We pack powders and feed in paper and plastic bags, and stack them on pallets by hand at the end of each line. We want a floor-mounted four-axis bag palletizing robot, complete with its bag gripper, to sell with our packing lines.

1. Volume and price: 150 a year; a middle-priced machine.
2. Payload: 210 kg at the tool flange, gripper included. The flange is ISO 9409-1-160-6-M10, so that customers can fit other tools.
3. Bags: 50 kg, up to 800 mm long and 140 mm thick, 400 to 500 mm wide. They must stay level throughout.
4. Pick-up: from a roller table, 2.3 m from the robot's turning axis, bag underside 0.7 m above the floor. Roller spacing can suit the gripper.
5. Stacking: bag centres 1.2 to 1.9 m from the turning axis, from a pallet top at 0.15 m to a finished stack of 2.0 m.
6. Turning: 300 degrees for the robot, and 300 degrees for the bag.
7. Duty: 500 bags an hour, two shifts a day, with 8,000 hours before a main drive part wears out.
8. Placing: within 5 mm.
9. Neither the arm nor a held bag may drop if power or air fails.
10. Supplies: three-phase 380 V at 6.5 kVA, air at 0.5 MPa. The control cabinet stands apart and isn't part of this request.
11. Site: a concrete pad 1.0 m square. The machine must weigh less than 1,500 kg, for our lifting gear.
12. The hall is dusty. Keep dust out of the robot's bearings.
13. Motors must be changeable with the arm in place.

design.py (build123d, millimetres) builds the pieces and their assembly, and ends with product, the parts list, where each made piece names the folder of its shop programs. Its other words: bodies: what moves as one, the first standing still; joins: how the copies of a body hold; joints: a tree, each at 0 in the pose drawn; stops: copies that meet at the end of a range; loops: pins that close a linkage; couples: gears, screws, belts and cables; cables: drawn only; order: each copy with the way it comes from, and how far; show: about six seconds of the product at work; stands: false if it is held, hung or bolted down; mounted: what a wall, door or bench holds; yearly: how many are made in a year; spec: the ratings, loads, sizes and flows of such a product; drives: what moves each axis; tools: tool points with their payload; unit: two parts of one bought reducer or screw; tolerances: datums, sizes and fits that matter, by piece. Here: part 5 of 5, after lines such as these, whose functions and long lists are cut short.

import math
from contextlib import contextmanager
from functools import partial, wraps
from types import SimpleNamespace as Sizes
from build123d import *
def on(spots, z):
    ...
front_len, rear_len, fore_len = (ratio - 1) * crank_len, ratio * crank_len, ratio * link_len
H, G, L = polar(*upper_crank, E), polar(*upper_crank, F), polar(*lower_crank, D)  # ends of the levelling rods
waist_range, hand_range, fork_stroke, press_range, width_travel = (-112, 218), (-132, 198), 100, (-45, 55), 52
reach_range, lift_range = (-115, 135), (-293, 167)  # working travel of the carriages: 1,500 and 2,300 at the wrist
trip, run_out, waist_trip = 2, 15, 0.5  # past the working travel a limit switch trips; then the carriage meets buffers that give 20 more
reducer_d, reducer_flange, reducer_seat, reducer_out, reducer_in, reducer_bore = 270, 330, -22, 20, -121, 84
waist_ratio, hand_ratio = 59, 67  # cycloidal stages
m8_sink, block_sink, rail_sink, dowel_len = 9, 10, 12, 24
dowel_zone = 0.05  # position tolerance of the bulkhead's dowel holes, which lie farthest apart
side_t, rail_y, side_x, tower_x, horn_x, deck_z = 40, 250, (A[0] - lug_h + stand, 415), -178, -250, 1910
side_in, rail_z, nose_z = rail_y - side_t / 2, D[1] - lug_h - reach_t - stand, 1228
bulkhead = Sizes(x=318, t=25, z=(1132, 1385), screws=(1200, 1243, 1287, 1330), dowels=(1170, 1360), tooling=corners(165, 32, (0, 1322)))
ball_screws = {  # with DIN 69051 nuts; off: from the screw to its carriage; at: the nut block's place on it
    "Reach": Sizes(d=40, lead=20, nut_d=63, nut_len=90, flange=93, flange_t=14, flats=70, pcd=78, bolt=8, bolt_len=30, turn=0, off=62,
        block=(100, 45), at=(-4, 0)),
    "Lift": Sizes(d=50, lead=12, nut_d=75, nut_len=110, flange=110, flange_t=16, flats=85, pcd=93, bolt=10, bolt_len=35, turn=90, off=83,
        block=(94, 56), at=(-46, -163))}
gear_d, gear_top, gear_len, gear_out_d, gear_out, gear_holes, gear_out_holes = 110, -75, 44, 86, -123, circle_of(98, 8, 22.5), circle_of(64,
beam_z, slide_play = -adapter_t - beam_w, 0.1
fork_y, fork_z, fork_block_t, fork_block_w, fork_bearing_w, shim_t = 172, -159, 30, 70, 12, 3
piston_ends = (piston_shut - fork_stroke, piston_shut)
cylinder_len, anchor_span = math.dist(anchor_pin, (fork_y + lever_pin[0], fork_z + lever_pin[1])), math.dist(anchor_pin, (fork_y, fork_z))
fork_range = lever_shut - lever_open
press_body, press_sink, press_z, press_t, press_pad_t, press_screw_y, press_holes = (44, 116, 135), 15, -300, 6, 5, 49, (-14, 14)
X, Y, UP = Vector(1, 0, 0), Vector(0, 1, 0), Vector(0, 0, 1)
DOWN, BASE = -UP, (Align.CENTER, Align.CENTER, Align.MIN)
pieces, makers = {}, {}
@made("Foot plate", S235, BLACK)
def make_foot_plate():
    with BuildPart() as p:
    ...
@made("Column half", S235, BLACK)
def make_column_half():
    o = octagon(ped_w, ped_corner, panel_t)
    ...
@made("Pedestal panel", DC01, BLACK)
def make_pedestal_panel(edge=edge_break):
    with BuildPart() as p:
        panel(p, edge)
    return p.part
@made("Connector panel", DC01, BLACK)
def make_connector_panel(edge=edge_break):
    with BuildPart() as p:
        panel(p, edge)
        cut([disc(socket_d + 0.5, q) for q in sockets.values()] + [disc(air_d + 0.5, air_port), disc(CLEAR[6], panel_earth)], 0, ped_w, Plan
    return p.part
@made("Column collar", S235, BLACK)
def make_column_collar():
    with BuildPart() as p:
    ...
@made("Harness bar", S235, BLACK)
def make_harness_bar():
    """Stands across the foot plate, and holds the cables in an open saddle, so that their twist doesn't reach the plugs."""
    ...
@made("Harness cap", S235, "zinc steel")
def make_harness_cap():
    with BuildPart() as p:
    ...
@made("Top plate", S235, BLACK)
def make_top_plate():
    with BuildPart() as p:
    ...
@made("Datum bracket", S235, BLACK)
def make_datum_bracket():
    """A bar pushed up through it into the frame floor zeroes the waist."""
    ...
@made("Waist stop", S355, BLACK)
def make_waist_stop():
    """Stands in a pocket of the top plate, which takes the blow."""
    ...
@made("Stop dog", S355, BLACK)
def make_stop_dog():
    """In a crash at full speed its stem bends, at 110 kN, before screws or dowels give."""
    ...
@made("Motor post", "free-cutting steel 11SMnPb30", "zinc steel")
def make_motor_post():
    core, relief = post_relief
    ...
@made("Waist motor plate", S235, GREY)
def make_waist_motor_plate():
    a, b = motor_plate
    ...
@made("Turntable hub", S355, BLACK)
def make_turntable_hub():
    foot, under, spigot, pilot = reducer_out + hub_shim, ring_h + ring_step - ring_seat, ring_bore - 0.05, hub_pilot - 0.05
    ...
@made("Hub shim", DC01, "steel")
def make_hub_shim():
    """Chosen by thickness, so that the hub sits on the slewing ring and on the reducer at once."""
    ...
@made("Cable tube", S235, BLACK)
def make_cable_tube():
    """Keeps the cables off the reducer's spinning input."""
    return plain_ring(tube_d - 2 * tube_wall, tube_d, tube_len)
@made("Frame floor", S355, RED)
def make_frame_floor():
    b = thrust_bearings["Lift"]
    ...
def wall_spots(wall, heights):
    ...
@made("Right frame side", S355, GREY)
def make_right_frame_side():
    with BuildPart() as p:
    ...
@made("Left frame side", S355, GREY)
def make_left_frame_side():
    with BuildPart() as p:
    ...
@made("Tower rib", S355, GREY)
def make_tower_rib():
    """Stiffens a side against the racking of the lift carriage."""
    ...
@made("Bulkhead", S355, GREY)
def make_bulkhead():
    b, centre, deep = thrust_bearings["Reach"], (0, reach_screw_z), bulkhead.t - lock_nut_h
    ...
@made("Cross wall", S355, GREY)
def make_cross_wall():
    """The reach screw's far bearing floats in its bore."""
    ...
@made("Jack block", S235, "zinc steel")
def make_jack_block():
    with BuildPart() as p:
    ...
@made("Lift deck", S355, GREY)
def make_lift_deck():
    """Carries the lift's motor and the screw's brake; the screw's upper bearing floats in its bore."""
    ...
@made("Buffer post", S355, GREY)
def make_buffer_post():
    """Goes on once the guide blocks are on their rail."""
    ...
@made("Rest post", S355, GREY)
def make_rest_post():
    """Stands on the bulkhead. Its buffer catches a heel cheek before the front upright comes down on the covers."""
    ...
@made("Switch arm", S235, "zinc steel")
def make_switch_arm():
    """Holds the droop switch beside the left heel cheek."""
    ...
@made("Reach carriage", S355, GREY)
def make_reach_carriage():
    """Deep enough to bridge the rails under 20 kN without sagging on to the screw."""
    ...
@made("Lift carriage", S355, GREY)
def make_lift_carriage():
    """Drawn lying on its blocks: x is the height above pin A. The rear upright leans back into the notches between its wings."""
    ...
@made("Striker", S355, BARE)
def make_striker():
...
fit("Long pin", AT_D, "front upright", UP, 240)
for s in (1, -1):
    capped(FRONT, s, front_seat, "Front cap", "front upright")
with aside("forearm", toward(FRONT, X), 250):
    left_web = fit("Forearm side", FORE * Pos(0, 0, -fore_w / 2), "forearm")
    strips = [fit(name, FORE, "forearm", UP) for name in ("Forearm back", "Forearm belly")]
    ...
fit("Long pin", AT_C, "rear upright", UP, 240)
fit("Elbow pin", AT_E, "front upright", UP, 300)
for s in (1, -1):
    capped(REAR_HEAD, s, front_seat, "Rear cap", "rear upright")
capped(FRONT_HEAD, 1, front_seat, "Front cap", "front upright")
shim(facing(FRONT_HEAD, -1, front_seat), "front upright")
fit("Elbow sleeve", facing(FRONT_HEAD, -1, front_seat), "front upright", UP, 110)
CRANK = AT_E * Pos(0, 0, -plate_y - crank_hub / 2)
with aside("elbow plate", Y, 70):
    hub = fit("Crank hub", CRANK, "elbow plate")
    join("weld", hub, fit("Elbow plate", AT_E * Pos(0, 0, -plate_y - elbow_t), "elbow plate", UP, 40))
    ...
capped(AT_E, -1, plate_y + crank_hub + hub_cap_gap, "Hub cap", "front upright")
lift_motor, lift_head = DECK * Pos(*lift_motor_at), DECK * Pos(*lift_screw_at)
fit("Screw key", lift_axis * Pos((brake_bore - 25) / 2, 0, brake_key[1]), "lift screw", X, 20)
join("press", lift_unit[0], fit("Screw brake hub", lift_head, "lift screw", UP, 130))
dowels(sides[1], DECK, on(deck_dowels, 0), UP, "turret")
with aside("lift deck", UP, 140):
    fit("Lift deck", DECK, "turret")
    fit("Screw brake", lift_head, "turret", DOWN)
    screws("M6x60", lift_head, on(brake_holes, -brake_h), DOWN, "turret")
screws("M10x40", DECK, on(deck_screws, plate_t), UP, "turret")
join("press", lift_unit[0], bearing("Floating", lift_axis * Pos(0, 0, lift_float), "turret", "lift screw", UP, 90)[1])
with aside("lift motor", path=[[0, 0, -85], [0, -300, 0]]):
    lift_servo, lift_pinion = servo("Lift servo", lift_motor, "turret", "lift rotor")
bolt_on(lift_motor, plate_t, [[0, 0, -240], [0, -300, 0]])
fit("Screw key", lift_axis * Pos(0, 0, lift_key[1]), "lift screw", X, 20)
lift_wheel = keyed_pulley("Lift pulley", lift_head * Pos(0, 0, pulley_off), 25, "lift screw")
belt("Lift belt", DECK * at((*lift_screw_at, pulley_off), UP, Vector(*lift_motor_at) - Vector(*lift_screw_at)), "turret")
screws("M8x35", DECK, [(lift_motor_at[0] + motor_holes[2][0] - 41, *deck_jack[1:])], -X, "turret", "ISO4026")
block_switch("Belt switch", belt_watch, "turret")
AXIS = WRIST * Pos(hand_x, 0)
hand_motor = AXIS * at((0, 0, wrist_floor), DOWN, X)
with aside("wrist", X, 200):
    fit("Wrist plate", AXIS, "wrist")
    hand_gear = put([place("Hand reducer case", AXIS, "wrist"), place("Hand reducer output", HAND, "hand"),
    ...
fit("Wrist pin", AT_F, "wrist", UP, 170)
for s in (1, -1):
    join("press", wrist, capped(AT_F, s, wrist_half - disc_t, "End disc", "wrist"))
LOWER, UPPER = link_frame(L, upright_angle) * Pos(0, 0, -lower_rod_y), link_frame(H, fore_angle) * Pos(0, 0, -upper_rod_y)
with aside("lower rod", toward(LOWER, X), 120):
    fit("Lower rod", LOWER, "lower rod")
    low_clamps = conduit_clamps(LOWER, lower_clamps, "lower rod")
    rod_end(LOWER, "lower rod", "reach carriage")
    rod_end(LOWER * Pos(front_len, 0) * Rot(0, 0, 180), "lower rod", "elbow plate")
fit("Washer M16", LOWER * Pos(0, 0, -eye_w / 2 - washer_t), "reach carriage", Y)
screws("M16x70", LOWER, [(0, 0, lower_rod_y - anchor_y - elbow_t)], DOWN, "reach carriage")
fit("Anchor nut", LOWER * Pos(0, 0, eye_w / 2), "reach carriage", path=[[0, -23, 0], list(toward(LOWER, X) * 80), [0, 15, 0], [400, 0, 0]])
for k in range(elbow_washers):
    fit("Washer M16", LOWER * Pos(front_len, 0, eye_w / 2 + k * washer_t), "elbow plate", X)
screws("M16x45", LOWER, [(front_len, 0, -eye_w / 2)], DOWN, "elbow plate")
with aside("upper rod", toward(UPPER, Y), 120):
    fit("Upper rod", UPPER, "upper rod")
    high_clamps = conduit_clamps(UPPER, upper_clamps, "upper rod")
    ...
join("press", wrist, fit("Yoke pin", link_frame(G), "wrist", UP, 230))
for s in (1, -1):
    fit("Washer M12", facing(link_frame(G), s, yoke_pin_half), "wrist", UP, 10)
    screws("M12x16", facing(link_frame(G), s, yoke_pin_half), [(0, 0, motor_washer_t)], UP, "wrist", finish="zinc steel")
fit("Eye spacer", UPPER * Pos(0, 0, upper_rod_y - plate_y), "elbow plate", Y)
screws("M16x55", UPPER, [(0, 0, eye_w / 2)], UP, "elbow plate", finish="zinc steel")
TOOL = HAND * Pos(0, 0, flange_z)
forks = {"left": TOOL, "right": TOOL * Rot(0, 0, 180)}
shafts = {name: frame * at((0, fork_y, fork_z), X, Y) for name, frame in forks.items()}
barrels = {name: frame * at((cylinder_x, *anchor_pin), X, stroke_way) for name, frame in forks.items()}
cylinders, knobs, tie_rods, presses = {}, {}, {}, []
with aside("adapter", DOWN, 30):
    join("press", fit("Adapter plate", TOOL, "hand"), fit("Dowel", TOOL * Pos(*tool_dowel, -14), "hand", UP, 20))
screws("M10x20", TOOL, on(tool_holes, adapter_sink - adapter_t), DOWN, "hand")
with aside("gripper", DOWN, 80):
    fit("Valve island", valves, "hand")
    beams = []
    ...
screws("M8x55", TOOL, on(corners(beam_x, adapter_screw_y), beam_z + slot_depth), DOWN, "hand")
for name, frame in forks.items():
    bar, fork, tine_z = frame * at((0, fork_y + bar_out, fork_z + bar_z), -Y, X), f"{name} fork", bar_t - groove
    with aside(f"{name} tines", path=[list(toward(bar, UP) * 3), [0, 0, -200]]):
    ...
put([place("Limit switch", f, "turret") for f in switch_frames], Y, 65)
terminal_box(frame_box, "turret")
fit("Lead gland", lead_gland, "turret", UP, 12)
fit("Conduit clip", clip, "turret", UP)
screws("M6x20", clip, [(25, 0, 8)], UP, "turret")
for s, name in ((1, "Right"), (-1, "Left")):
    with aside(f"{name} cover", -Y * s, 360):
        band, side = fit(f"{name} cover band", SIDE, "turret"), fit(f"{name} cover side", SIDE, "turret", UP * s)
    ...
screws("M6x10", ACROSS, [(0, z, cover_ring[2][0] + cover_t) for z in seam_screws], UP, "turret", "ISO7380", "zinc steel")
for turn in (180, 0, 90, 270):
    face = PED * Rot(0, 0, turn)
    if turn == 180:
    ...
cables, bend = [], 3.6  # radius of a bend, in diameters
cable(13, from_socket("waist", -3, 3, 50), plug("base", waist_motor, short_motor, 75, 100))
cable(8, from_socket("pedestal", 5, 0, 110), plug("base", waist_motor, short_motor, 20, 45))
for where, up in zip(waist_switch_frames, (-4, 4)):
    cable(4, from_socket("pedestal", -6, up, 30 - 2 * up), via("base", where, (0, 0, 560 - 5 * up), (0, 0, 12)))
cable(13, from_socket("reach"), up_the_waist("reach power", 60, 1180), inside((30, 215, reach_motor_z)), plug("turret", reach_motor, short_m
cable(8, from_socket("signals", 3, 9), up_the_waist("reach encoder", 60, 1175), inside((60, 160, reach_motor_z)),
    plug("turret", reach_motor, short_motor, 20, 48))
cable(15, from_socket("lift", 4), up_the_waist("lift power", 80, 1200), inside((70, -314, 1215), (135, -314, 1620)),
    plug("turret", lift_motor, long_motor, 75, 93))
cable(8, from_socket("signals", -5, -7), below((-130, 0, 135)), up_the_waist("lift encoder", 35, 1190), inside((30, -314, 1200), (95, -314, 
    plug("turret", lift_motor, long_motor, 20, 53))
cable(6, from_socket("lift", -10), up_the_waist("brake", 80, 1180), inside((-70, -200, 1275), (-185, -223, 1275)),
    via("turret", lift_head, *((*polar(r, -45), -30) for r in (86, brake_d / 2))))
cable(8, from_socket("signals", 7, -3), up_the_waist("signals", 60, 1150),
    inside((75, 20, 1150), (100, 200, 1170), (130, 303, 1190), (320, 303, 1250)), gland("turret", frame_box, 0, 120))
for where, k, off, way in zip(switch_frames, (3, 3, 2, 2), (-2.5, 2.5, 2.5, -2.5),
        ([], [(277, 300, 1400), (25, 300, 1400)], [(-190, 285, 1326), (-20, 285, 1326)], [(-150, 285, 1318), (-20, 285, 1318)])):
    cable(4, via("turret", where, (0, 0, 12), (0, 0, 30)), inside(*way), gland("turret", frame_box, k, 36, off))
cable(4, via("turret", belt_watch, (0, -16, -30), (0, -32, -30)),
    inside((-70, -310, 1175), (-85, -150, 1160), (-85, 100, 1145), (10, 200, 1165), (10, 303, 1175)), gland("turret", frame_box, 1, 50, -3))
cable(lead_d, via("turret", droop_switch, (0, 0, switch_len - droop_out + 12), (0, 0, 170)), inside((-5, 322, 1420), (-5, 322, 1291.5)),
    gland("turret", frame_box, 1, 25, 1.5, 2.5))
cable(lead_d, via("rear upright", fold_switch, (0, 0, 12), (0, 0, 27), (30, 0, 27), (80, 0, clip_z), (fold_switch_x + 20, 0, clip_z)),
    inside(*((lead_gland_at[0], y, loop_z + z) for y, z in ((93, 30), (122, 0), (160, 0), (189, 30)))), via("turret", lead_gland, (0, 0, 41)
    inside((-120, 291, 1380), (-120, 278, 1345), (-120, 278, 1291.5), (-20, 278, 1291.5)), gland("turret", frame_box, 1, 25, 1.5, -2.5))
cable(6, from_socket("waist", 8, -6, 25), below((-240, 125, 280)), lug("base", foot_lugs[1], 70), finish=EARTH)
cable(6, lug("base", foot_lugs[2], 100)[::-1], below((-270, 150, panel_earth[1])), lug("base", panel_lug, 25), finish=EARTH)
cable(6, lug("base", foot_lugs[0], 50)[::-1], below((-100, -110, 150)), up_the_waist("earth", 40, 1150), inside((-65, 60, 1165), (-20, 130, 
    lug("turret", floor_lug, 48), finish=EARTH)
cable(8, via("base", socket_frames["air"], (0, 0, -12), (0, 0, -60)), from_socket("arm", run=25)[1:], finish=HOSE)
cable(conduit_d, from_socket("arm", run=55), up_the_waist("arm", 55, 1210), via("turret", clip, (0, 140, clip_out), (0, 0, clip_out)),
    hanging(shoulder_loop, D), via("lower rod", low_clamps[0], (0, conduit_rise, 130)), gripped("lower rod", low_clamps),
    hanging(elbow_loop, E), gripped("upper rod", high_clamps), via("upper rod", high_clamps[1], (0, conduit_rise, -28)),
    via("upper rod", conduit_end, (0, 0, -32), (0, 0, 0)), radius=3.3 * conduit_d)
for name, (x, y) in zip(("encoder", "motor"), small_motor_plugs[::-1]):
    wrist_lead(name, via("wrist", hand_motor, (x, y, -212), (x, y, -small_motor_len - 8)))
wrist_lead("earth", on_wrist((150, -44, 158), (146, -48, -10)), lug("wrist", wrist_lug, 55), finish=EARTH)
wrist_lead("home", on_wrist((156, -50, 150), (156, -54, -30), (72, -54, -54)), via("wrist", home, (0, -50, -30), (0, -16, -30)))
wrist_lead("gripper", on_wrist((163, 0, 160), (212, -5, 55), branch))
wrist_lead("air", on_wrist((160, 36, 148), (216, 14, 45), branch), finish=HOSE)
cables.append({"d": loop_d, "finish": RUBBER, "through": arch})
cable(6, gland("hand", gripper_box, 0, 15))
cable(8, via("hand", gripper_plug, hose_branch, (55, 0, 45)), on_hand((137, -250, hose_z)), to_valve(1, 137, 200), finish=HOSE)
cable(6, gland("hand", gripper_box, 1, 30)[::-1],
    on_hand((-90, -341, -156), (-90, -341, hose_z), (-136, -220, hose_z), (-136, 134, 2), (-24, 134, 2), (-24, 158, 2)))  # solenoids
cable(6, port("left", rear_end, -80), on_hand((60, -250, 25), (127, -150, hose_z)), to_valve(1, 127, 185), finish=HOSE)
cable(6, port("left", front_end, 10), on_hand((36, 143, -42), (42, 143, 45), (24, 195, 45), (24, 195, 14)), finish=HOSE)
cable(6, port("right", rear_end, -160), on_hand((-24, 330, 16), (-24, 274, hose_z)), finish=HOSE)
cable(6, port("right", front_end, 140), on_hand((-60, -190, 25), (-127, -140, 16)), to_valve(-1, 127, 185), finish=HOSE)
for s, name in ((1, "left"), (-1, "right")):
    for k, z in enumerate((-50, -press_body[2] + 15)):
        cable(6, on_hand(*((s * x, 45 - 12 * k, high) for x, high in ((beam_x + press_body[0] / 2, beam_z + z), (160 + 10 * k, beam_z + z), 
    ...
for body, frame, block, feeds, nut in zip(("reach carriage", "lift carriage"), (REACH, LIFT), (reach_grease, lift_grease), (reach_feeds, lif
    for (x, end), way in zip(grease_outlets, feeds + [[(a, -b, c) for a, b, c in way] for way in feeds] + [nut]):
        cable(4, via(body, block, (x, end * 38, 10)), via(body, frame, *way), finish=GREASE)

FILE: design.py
def copies(name):
    part = makers[name]()
    return [where * part for where in places[name]]


if __name__ == "__main__":
    assembly = Compound(children=[
        *copies("Foot plate"),  # Foot plate
        *copies("Earth lug"),  # Earth lug
        *copies("Cap screw M6x12"),  # Cap screw M6x12
        *copies("Column half"),  # Column half
        *copies("Harness bar"),  # Harness bar
        *copies("Column collar"),  # Column collar
        *copies("Cable clamp"),  # Cable clamp
        *copies("Harness cap"),  # Harness cap
        *copies("Top plate"),  # Top plate
        *copies("Motor post"),  # Motor post
        *copies("Limit switch"),  # Limit switch
        *copies("Cap screw M12x30"),  # Cap screw M12x30
        *copies("Datum bracket"),  # Datum bracket
        *copies("Cap screw M12x55"),  # Cap screw M12x55
        *copies("Waist reducer case"),  # Waist reducer case
        *copies("Waist reducer output"),  # Waist reducer output
        *copies("Waist reducer input"),  # Waist reducer input
        *copies("Waist pulley"),  # Waist pulley
        *copies("Cap screw M6x50"),  # Cap screw M6x50
        *copies("Cap screw M10x25"),  # Cap screw M10x25
        *copies("Servo"),  # Servo
        *copies("Servo shaft"),  # Servo shaft
        *copies("Motor key"),  # Motor key
        *copies("Motor pulley"),  # Motor pulley
        *copies("Set screw M6x8"),  # Set screw M6x8
        *copies("Waist motor plate"),  # Waist motor plate
        *copies("Cap screw M12x35"),  # Cap screw M12x35
        *copies("Washer M12"),  # Washer M12
        *copies("Cap screw M12x45"),  # Cap screw M12x45
        *copies("Waist belt"),  # Waist belt
        *copies("Set screw M8x40"),  # Set screw M8x40
        *copies("Slewing outer ring"),  # Slewing outer ring
        *copies("Slewing inner ring"),  # Slewing inner ring
        *copies("Cap screw M12x70"),  # Cap screw M12x70
        *copies("Hub shim"),  # Hub shim
        *copies("Waist stop"),  # Waist stop
        *copies("Waist buffer"),  # Waist buffer
        *copies("Cap screw M16x65"),  # Cap screw M16x65
        *copies("Turntable hub"),  # Turntable hub
        *copies("Cable tube"),  # Cable tube
        *copies("Tube bush"),  # Tube bush
        *copies("Cap screw M12x90"),  # Cap screw M12x90
        *copies("Frame floor"),  # Frame floor
        *copies("Right frame side"),  # Right frame side
        *copies("Tower rib"),  # Tower rib
        *copies("Cap screw M10x60"),  # Cap screw M10x60
        *copies("Dowel"),  # Dowel
        *copies("Left frame side"),  # Left frame side
        *copies("Stop dog"),  # Stop dog
        *copies("Cap screw M16x30"),  # Cap screw M16x30
        *copies("Cap screw M12x80"),  # Cap screw M12x80
        *copies("Cross wall"),  # Cross wall
        *copies("Reach screw"),  # Reach screw
        *copies("Reach screw nut"),  # Reach screw nut
        *copies("Reach nut block"),  # Reach nut block
        *copies("Cap screw M8x30"),  # Cap screw M8x30
        *copies("Reach thrust outer ring"),  # Reach thrust outer ring
        *copies("Reach thrust inner ring"),  # Reach thrust inner ring
        *copies("Reach lock nut"),  # Reach lock nut
        *copies("Floating outer ring"),  # Floating outer ring
        *copies("Floating inner ring"),  # Floating inner ring
        *copies("Bulkhead"),  # Bulkhead
        *copies("Cap screw M6x30"),  # Cap screw M6x30
        *copies("Jack block"),  # Jack block
        *copies("Screw key"),  # Screw key
        *copies("Reach pulley"),  # Reach pulley
        *copies("Hex screw M12x60"),  # Hex screw M12x60
        *copies("Motor nut"),  # Motor nut
        *copies("Reach belt"),  # Reach belt
        *copies("Cap screw M8x50"),  # Cap screw M8x50
        *copies("Rest post"),  # Rest post
        *copies("Switch arm"),  # Switch arm
        *copies("Droop switch"),  # Droop switch
        *copies("Reach rail"),  # Reach rail
        *copies("Guide block"),  # Guide block
        *copies("Slide buffer"),  # Slide buffer
        *copies("Buffer post"),  # Buffer post
        *copies("Cap screw M16x70"),  # Cap screw M16x70
        *copies("Reach carriage"),  # Reach carriage
        *copies("Pivot lug"),  # Pivot lug
        *copies("Shaft seal"),  # Shaft seal
        *copies("Grease nipple"),  # Grease nipple
        *copies("Cap screw M16x75"),  # Cap screw M16x75
        *copies("Rod anchor"),  # Rod anchor
        *copies("Cap screw M12x65"),  # Cap screw M12x65
        *copies("Switch flag"),  # Switch flag
        *copies("Cap screw M5x10"),  # Cap screw M5x10
        *copies("Grease distributor"),  # Grease distributor
        *copies("Cap screw M5x30"),  # Cap screw M5x30
        *copies("Cap screw M8x45"),  # Cap screw M8x45
        *copies("Lift screw"),  # Lift screw
        *copies("Lift screw nut"),  # Lift screw nut
        *copies("Lift nut block"),  # Lift nut block
        *copies("Cap screw M10x35"),  # Cap screw M10x35
        *copies("Lift thrust outer ring"),  # Lift thrust outer ring
        *copies("Lift thrust inner ring"),  # Lift thrust inner ring
        *copies("Lift lock nut"),  # Lift lock nut
        *copies("Cap screw M8x65"),  # Cap screw M8x65
        *copies("Lift rail"),  # Lift rail
        *copies("Lift carriage"),  # Lift carriage
        *copies("Cap screw M16x55"),  # Cap screw M16x55
        *copies("Middle sleeve"),  # Middle sleeve
        *copies("Taper cup"),  # Taper cup
        *copies("Taper cone"),  # Taper cone
        *copies("Foot tube"),  # Foot tube
        *copies("Rear tube"),  # Rear tube
        *copies("Foot diaphragm"),  # Foot diaphragm
        *copies("Rear diaphragm"),  # Rear diaphragm
        *copies("Foot cheek"),  # Foot cheek
        *copies("Left foot cheek"),  # Left foot cheek
        *copies("Rear cheek"),  # Rear cheek
        *copies("Peg"),  # Peg
        *copies("Short link"),  # Short link
        *copies("Link spacer"),  # Link spacer
        *copies("Link sleeve"),  # Link sleeve
        *copies("Short pin"),  # Short pin
        *copies("Cap shim"),  # Cap shim
        *copies("Rear cap"),  # Rear cap
        *copies("Flat screw M12x35"),  # Flat screw M12x35
        *copies("Fold switch"),  # Fold switch
        *copies("Lead clip"),  # Lead clip
        *copies("Cap screw M8x25"),  # Cap screw M8x25
        *copies("Stop rod"),  # Stop rod
        *copies("Stop jam nut"),  # Stop jam nut
        *copies("Stop washer"),  # Stop washer
        *copies("Buffer ring"),  # Buffer ring
        *copies("Striker"),  # Striker
        *copies("Stop nut"),  # Stop nut
        *copies("Cap screw M16x85"),  # Cap screw M16x85
        *copies("Lug sleeve"),  # Lug sleeve
        *copies("Front tube"),  # Front tube
        *copies("Front diaphragm"),  # Front diaphragm
        *copies("Heel cheek"),  # Heel cheek
        *copies("Front cheek"),  # Front cheek
        *copies("Fold pad"),  # Fold pad
        *copies("Long pin"),  # Long pin
        *copies("Front cap"),  # Front cap
        *copies("Forearm side"),  # Forearm side
        *copies("Forearm back"),  # Forearm back
        *copies("Forearm belly"),  # Forearm belly
        *copies("Elbow hub"),  # Elbow hub
        *copies("Wrist hub"),  # Wrist hub
        *copies("Elbow spacer"),  # Elbow spacer
        *copies("Wrist spacer"),  # Wrist spacer
        *copies("Elbow pin"),  # Elbow pin
        *copies("Elbow sleeve"),  # Elbow sleeve
        *copies("Crank hub"),  # Crank hub
        *copies("Elbow plate"),  # Elbow plate
        *copies("Hub cover"),  # Hub cover
        *copies("Hub cap"),  # Hub cap
        *copies("Flat screw M12x25"),  # Flat screw M12x25
        *copies("Screw brake hub"),  # Screw brake hub
        *copies("Lift deck"),  # Lift deck
        *copies("Screw brake"),  # Screw brake
        *copies("Cap screw M6x60"),  # Cap screw M6x60
        *copies("Cap screw M10x40"),  # Cap screw M10x40
        *copies("Lift servo"),  # Lift servo
        *copies("Lift servo shaft"),  # Lift servo shaft
        *copies("Hex screw M12x55"),  # Hex screw M12x55
        *copies("Lift pulley"),  # Lift pulley
        *copies("Lift belt"),  # Lift belt
        *copies("Set screw M8x35"),  # Set screw M8x35
        *copies("Belt switch"),  # Belt switch
        *copies("Cap screw M4x25"),  # Cap screw M4x25
        *copies("Wrist plate"),  # Wrist plate
        *copies("Hand reducer case"),  # Hand reducer case
        *copies("Hand reducer output"),  # Hand reducer output
        *copies("Hand reducer input"),  # Hand reducer input
        *copies("Cap screw M5x50"),  # Cap screw M5x50
        *copies("Hand servo"),  # Hand servo
        *copies("Hand servo shaft"),  # Hand servo shaft
        *copies("Hand key"),  # Hand key
        *copies("Cap screw M6x20"),  # Cap screw M6x20
        *copies("Wrist housing"),  # Wrist housing
        *copies("Home switch"),  # Home switch
        *copies("Conduit fitting"),  # Conduit fitting
        *copies("Tool flange"),  # Tool flange
        *copies("Wrist pin"),  # Wrist pin
        *copies("End disc"),  # End disc
        *copies("Lower rod"),  # Lower rod
        *copies("Conduit clamp"),  # Conduit clamp
        *copies("Clamp cap"),  # Clamp cap
        *copies("Rod end"),  # Rod end
        *copies("Rod end ball"),  # Rod end ball
        *copies("Rod boot"),  # Rod boot
        *copies("Jam nut"),  # Jam nut
        *copies("Washer M16"),  # Washer M16
        *copies("Anchor nut"),  # Anchor nut
        *copies("Cap screw M16x45"),  # Cap screw M16x45
        *copies("Upper rod"),  # Upper rod
        *copies("Yoke stud"),  # Yoke stud
        *copies("Rod yoke"),  # Rod yoke
        *copies("Yoke bush"),  # Yoke bush
        *copies("Pin O-ring"),  # Pin O-ring
        *copies("Flange O-ring"),  # Flange O-ring
        *copies("End seal"),  # End seal
        *copies("Yoke pin"),  # Yoke pin
        *copies("Cap screw M12x16"),  # Cap screw M12x16
        *copies("Eye spacer"),  # Eye spacer
        *copies("Adapter plate"),  # Adapter plate
        *copies("Cap screw M10x20"),  # Cap screw M10x20
        *copies("Valve island"),  # Valve island
        *copies("Cross beam"),  # Cross beam
        *copies("T-nut"),  # T-nut
        *copies("Cap screw M8x20"),  # Cap screw M8x20
        *copies("Rod holder"),  # Rod holder
        *copies("Fork carrier"),  # Fork carrier
        *copies("Riser"),  # Riser
        *copies("Slider"),  # Slider
        *copies("Cap screw M8x60"),  # Cap screw M8x60
        *copies("Tie clamp"),  # Tie clamp
        *copies("Eye post"),  # Eye post
        *copies("Cap screw M8x40"),  # Cap screw M8x40
        *copies("Fork shaft"),  # Fork shaft
        *copies("Fork key"),  # Fork key
        *copies("Fork lever"),  # Fork lever
        *copies("Lever hub"),  # Lever hub
        *copies("Set screw M6x12"),  # Set screw M6x12
        *copies("Fork bearing block"),  # Fork bearing block
        *copies("Fork outer ring"),  # Fork outer ring
        *copies("Fork inner ring"),  # Fork inner ring
        *copies("Fork spacer"),  # Fork spacer
        *copies("Swing arm"),  # Swing arm
        *copies("Arm hub"),  # Arm hub
        *copies("Shaft cap"),  # Shaft cap
        *copies("Flat screw M8x20"),  # Flat screw M8x20
        *copies("Fork cylinder"),  # Fork cylinder
        *copies("Fork cylinder rod"),  # Fork cylinder rod
        *copies("Cylinder switch"),  # Cylinder switch
        *copies("Anchor screw"),  # Anchor screw
        *copies("Eye screw"),  # Eye screw
        *copies("Box plate"),  # Box plate
        *copies("Beam cap"),  # Beam cap
        *copies("Tie rod"),  # Tie rod
        *copies("Star knob"),  # Star knob
        *copies("Press cylinder"),  # Press cylinder
        *copies("Press slider"),  # Press slider
        *copies("Cap screw M8x130"),  # Cap screw M8x130
        *copies("Press plate"),  # Press plate
        *copies("Press pad"),  # Press pad
        *copies("Flat screw M6x16"),  # Flat screw M6x16
        *copies("Terminal box"),  # Terminal box
        *copies("Junction board"),  # Junction board
        *copies("Cap screw M3x8"),  # Cap screw M3x8
        *copies("Terminal box lid"),  # Terminal box lid
        *copies("Cap screw M4x12"),  # Cap screw M4x12
        *copies("Box socket"),  # Box socket
        *copies("Box plug"),  # Box plug
        *copies("Cap screw M8x55"),  # Cap screw M8x55
        *copies("Tine bar"),  # Tine bar
        *copies("Tine"),  # Tine
        *copies("Bag guard"),  # Bag guard
        *copies("Button screw M8x25"),  # Button screw M8x25
        *copies("Cap screw M10x30"),  # Cap screw M10x30
        *copies("Conduit clip"),  # Conduit clip
        *copies("Lead gland"),  # Lead gland
        *copies("Right cover band"),  # Right cover band
        *copies("Right cover side"),  # Right cover side
        *copies("Front cover corner"),  # Front cover corner
        *copies("Rear cover corner"),  # Rear cover corner
        *copies("Seam strap"),  # Seam strap
        *copies("Button screw M6x16"),  # Button screw M6x16
        *copies("Button screw M6x12"),  # Button screw M6x12
        *copies("Left cover band"),  # Left cover band
        *copies("Left cover side"),  # Left cover side
        *copies("Button screw M6x10"),  # Button screw M6x10
        *copies("Pedestal panel"),  # Pedestal panel
        *copies("Connector panel"),  # Connector panel
        *copies("Waist socket"),  # Waist socket
        *copies("Socket nut"),  # Socket nut
        *copies("Reach socket"),  # Reach socket
        *copies("Lift socket"),  # Lift socket
        *copies("Signals socket"),  # Signals socket
        *copies("Arm socket"),  # Arm socket
        *copies("Pedestal socket"),  # Pedestal socket
        *copies("Air coupling"),  # Air coupling
        *copies("Air coupling nut"),  # Air coupling nut
        *copies("Earth nut"),  # Earth nut
        *copies("Harness plug"),  # Harness plug
    ])


def joint(name, kind, parent, child, frame, axis=UP, **more):
    return {"name": name, "type": kind, "on": parent, "moves": child, "at": list(frame.position), "axis": list(toward(frame, axis)), **more}


def loop(first, second, frame):
    return {"between": [first, second], "at": list(frame.position), "axis": list(toward(frame, UP))}


def move(seconds, **to):
    return {"move": {name.replace("_", " "): value for name, value in to.items()}, "seconds": seconds}


def located(holes):
    return {"features": [{"at": list(q), "size": "H7", "position": dowel_zone} for q in holes]}


product = {
    "name": "Four-axis bag palletizing robot",
    "yearly": 150,
    "pieces": pieces,
    "bodies": bodies,
    "joins": joins,
    "joints": [
        # the dog covers a limit switch 0.5 degrees beyond this range, and meets the waist stop's buffers at 1.7
        joint("waist", "hinge", "base", "turret", WAIST, range=waist_range),
        joint("waist input", "hinge", "base", "waist input", TOP * Pos(0, 0, reducer_in)),
        joint("waist rotor", "hinge", "base", "waist rotor", waist_motor),
        # As on every pantograph, the two far corners of the work space are rounded off: 350 x 590 high and 400 x 400 low at the wrist. Just beyond the
        # controller's zone the short link covers the fold switch (high) or a heel cheek the droop switch (low); 4 or more of carriage travel later the
        # fold pad parts the uprights, or the front upright lands on the rest posts' buffers.
        joint("reach", "slide", "turret", "reach carriage", REACH, X, range=reach_range),
        joint("reach screw", "hinge", "turret", "reach screw", reach_axis, DOWN),
        joint("reach rotor", "hinge", "turret", "reach rotor", reach_motor),
        joint("lift", "slide", "turret", "lift carriage", LIFT, -X, range=lift_range),
        joint("lift screw", "hinge", "turret", "lift screw", lift_axis),
        joint("lift rotor", "hinge", "turret", "lift rotor", lift_motor),
        joint("pin D", "hinge", "reach carriage", "front upright", AT_D),
        joint("pin E", "hinge", "front upright", "forearm", AT_E),
        joint("pin A", "hinge", "lift carriage", "rear upright", AT_A),
        joint("pin B", "hinge", "rear upright", "short link", AT_B),
        joint("pin F", "hinge", "forearm", "wrist", AT_F),
        joint("elbow plate", "hinge", "front upright", "elbow plate", CRANK),
        # the rods turn on ball ends, but move in one plane
        joint("lower rod", "hinge", "reach carriage", "lower rod", LOWER),
        joint("upper rod", "hinge", "elbow plate", "upper rod", UPPER),
        joint("hand", "hinge", "wrist", "hand", AXIS * Pos(0, 0, gear_out), range=hand_range),
        joint("hand rotor", "hinge", "wrist", "hand rotor", hand_motor, DOWN),
        # set by hand, from 406 to 510 between the guards
        *(joint(f"{n} carrier", "slide", "hand", f"{n} carrier", frame * Pos(0, fork_y, beam_z), Y, range=(0, width_travel), holds_by=[knobs[n, 1], tie_rods[1]])
          for n, frame in forks.items()),
        *(joint(f"{n} fork", "hinge", f"{n} carrier", f"{n} fork", shafts[n], range=(0, fork_range)) for n in forks),
        *(joint(f"{n} barrel", "hinge", f"{n} carrier", f"{n} barrel", barrels[n]) for n in forks),
        *(joint(f"{n} piston", "slide", f"{n} barrel", f"{n} piston", barrels[n] * Pos(piston_ends[1], 0), X, range=(-fork_stroke, 0)) for n in forks),
        joint("press", "slide", "hand", "press", TOOL * Pos(0, 0, beam_z - press_body[2]), range=press_range),
    ],
    "loops": [
        loop("rear upright", "forearm", AT_C),
        loop("short link", "front upright", AT_D),
        loop("lower rod", "elbow plate", LOWER * Pos(front_len, 0)),
        loop("upper rod", "wrist", link_frame(G)),
        *(loop(f"{n} piston", f"{n} fork", barrels[n] * Pos(cylinder_len, 0)) for n in forks),
    ],
    "stops": [
        {"joint": "reach", "at": reach_range[0] - run_out, "between": [reach_plate, reach_rear_stops[0]]},
        {"joint": "reach", "at": reach_range[1] + run_out, "between": [reach_plate, reach_front_stops[0]]},
        {"joint": "lift", "at": lift_range[0] - run_out, "between": [strikers[0], high_rings[0]]},
        {"joint": "lift", "at": lift_range[1] + run_out, "between": [strikers[0], low_rings[0]]},
        *({"joint": f"{n} carrier", "at": end, "between": [knobs[n, 1], tie_rods[1]]} for n in forks for end in (0, width_travel)),
        *({"joint": f"{n} piston", "at": end, "between": cylinders[n][::-1]} for n in forks for end in (-fork_stroke, 0)),
        *({"joint": "press", "at": end, "between": presses[0][::-1]} for end in press_range),
    ],
    "couples": [
        {"follows": "waist input", "drive": "waist", "ratio": -waist_ratio, "between": waist_gear[:0:-1], "unit": True},
        {"follows": "waist rotor", "drive": "waist input", "between": [waist_pinion, waist_wheel], "belt": "Waist belt-1"},
        {"follows": "reach screw", "drive": "reach", "ratio": -360 / ball_screws["Reach"].lead, "between": reach_unit, "unit": True},
        {"follows": "reach rotor", "drive": "reach screw", "between": [reach_pinion, reach_wheel], "belt": "Reach belt-1"},
        {"follows": "lift screw", "drive": "lift", "ratio": 360 / ball_screws["Lift"].lead, "between": lift_unit, "unit": True},
        {"follows": "lift rotor", "drive": "lift screw", "between": [lift_pinion, lift_wheel], "belt": "Lift belt-1"},
        {"follows": "hand rotor", "drive": "hand", "ratio": -hand_ratio, "between": hand_gear[:0:-1], "unit": True},
    ],
    "drives": [
        # 18.6 N m x 2.5 x 59 at 80%, held to the reducer's ratings; the controller scales speed and acceleration to the load and its radius
        {"joint": "waist", "by": waist_servo, "rated": 1960, "peak": 4900, "speed": 120, "brake": True},
        # 18.6 N m x 40/24 on a lead of 20, at 90%; 2 m/s at the wrist
        {"joint": "reach", "by": reach_servo, "rated": 8700, "peak": 21000, "speed": 330, "brake": True},
        # 28.4 N m x 2 on a lead of 12, at 90%; the drive holds the peak to 1,560 N of belt pull; 1.5 m/s at the wrist.
        # Besides the motor's brake, one on the screw itself holds 50 N m against the 36 of the laden arm at its worst (21 kN)
        {"joint": "lift", "by": lift_servo, "rated": 26700, "peak": 45000, "speed": 300, "brake": True},
        # 2.4 N m x 67 at 75%; the drive holds the peak to what the reducer bears
        {"joint": "hand", "by": hand_servo, "rated": 120, "peak": 244, "speed": 300, "brake": True},
        # a bore of 63 at 0.5 MPa on the lever's arm of 92, pulling open and pushing shut; check valves lock the air in if the supply fails
        *({"joint": f"{n} fork", "by": cylinders[n], "rated": 125, "peak": 143, "speed": 180} for n in forks),
        # two bores of 32, pressing at 0.4 MPa and lifting at 0.5; one cylinder is named for both
        {"joint": "press", "by": presses[0], "rated": 640, "peak": 690, "speed": 300},
    ],
    # the robot's rating at its flange, within 740 N m of tilt on the hand's bearing; this gripper takes bags of 50 kg, and puts 370 on it at full speed
    "tools": [{"on": tool_flange, "at": list(TOOL.position), "payload_kg": 210}],
    "tolerances": {
        "Bulkhead": located((s * (side_in - dowel_len / 4), z, bulkhead.t / 2) for s in (1, -1) for z in bulkhead.dowels),
        **{f"{name} frame side": located(on(wall_spots(bulkhead, bulkhead.dowels), side_t / 2)) for name in ("Right", "Left")},
    },
    "cables": cables,
    "order": benches[0],
    "show": [
        move(1.2, lift=-150, reach=30, hand=-54),
        move(0.5, left_fork=fork_range, right_fork=fork_range, press=press_range[1]),
        move(0.6, lift=-60),
        move(1.4, waist=130, reach=-70, hand=90),
        move(0.8, lift=-170),
        move(0.5, left_fork=0, right_fork=0, press=0),
        move(0.7, lift=60),
        move(1.4, waist=0, reach=0, lift=0, hand=0),
    ],
    "stands": False,
    "mounted": [foot],
    "spec": {"grams": 1300000 + 50000, "volts": 380, "watts": 6500, "mates": [[tool_flange, "PCD 160"]]},
}
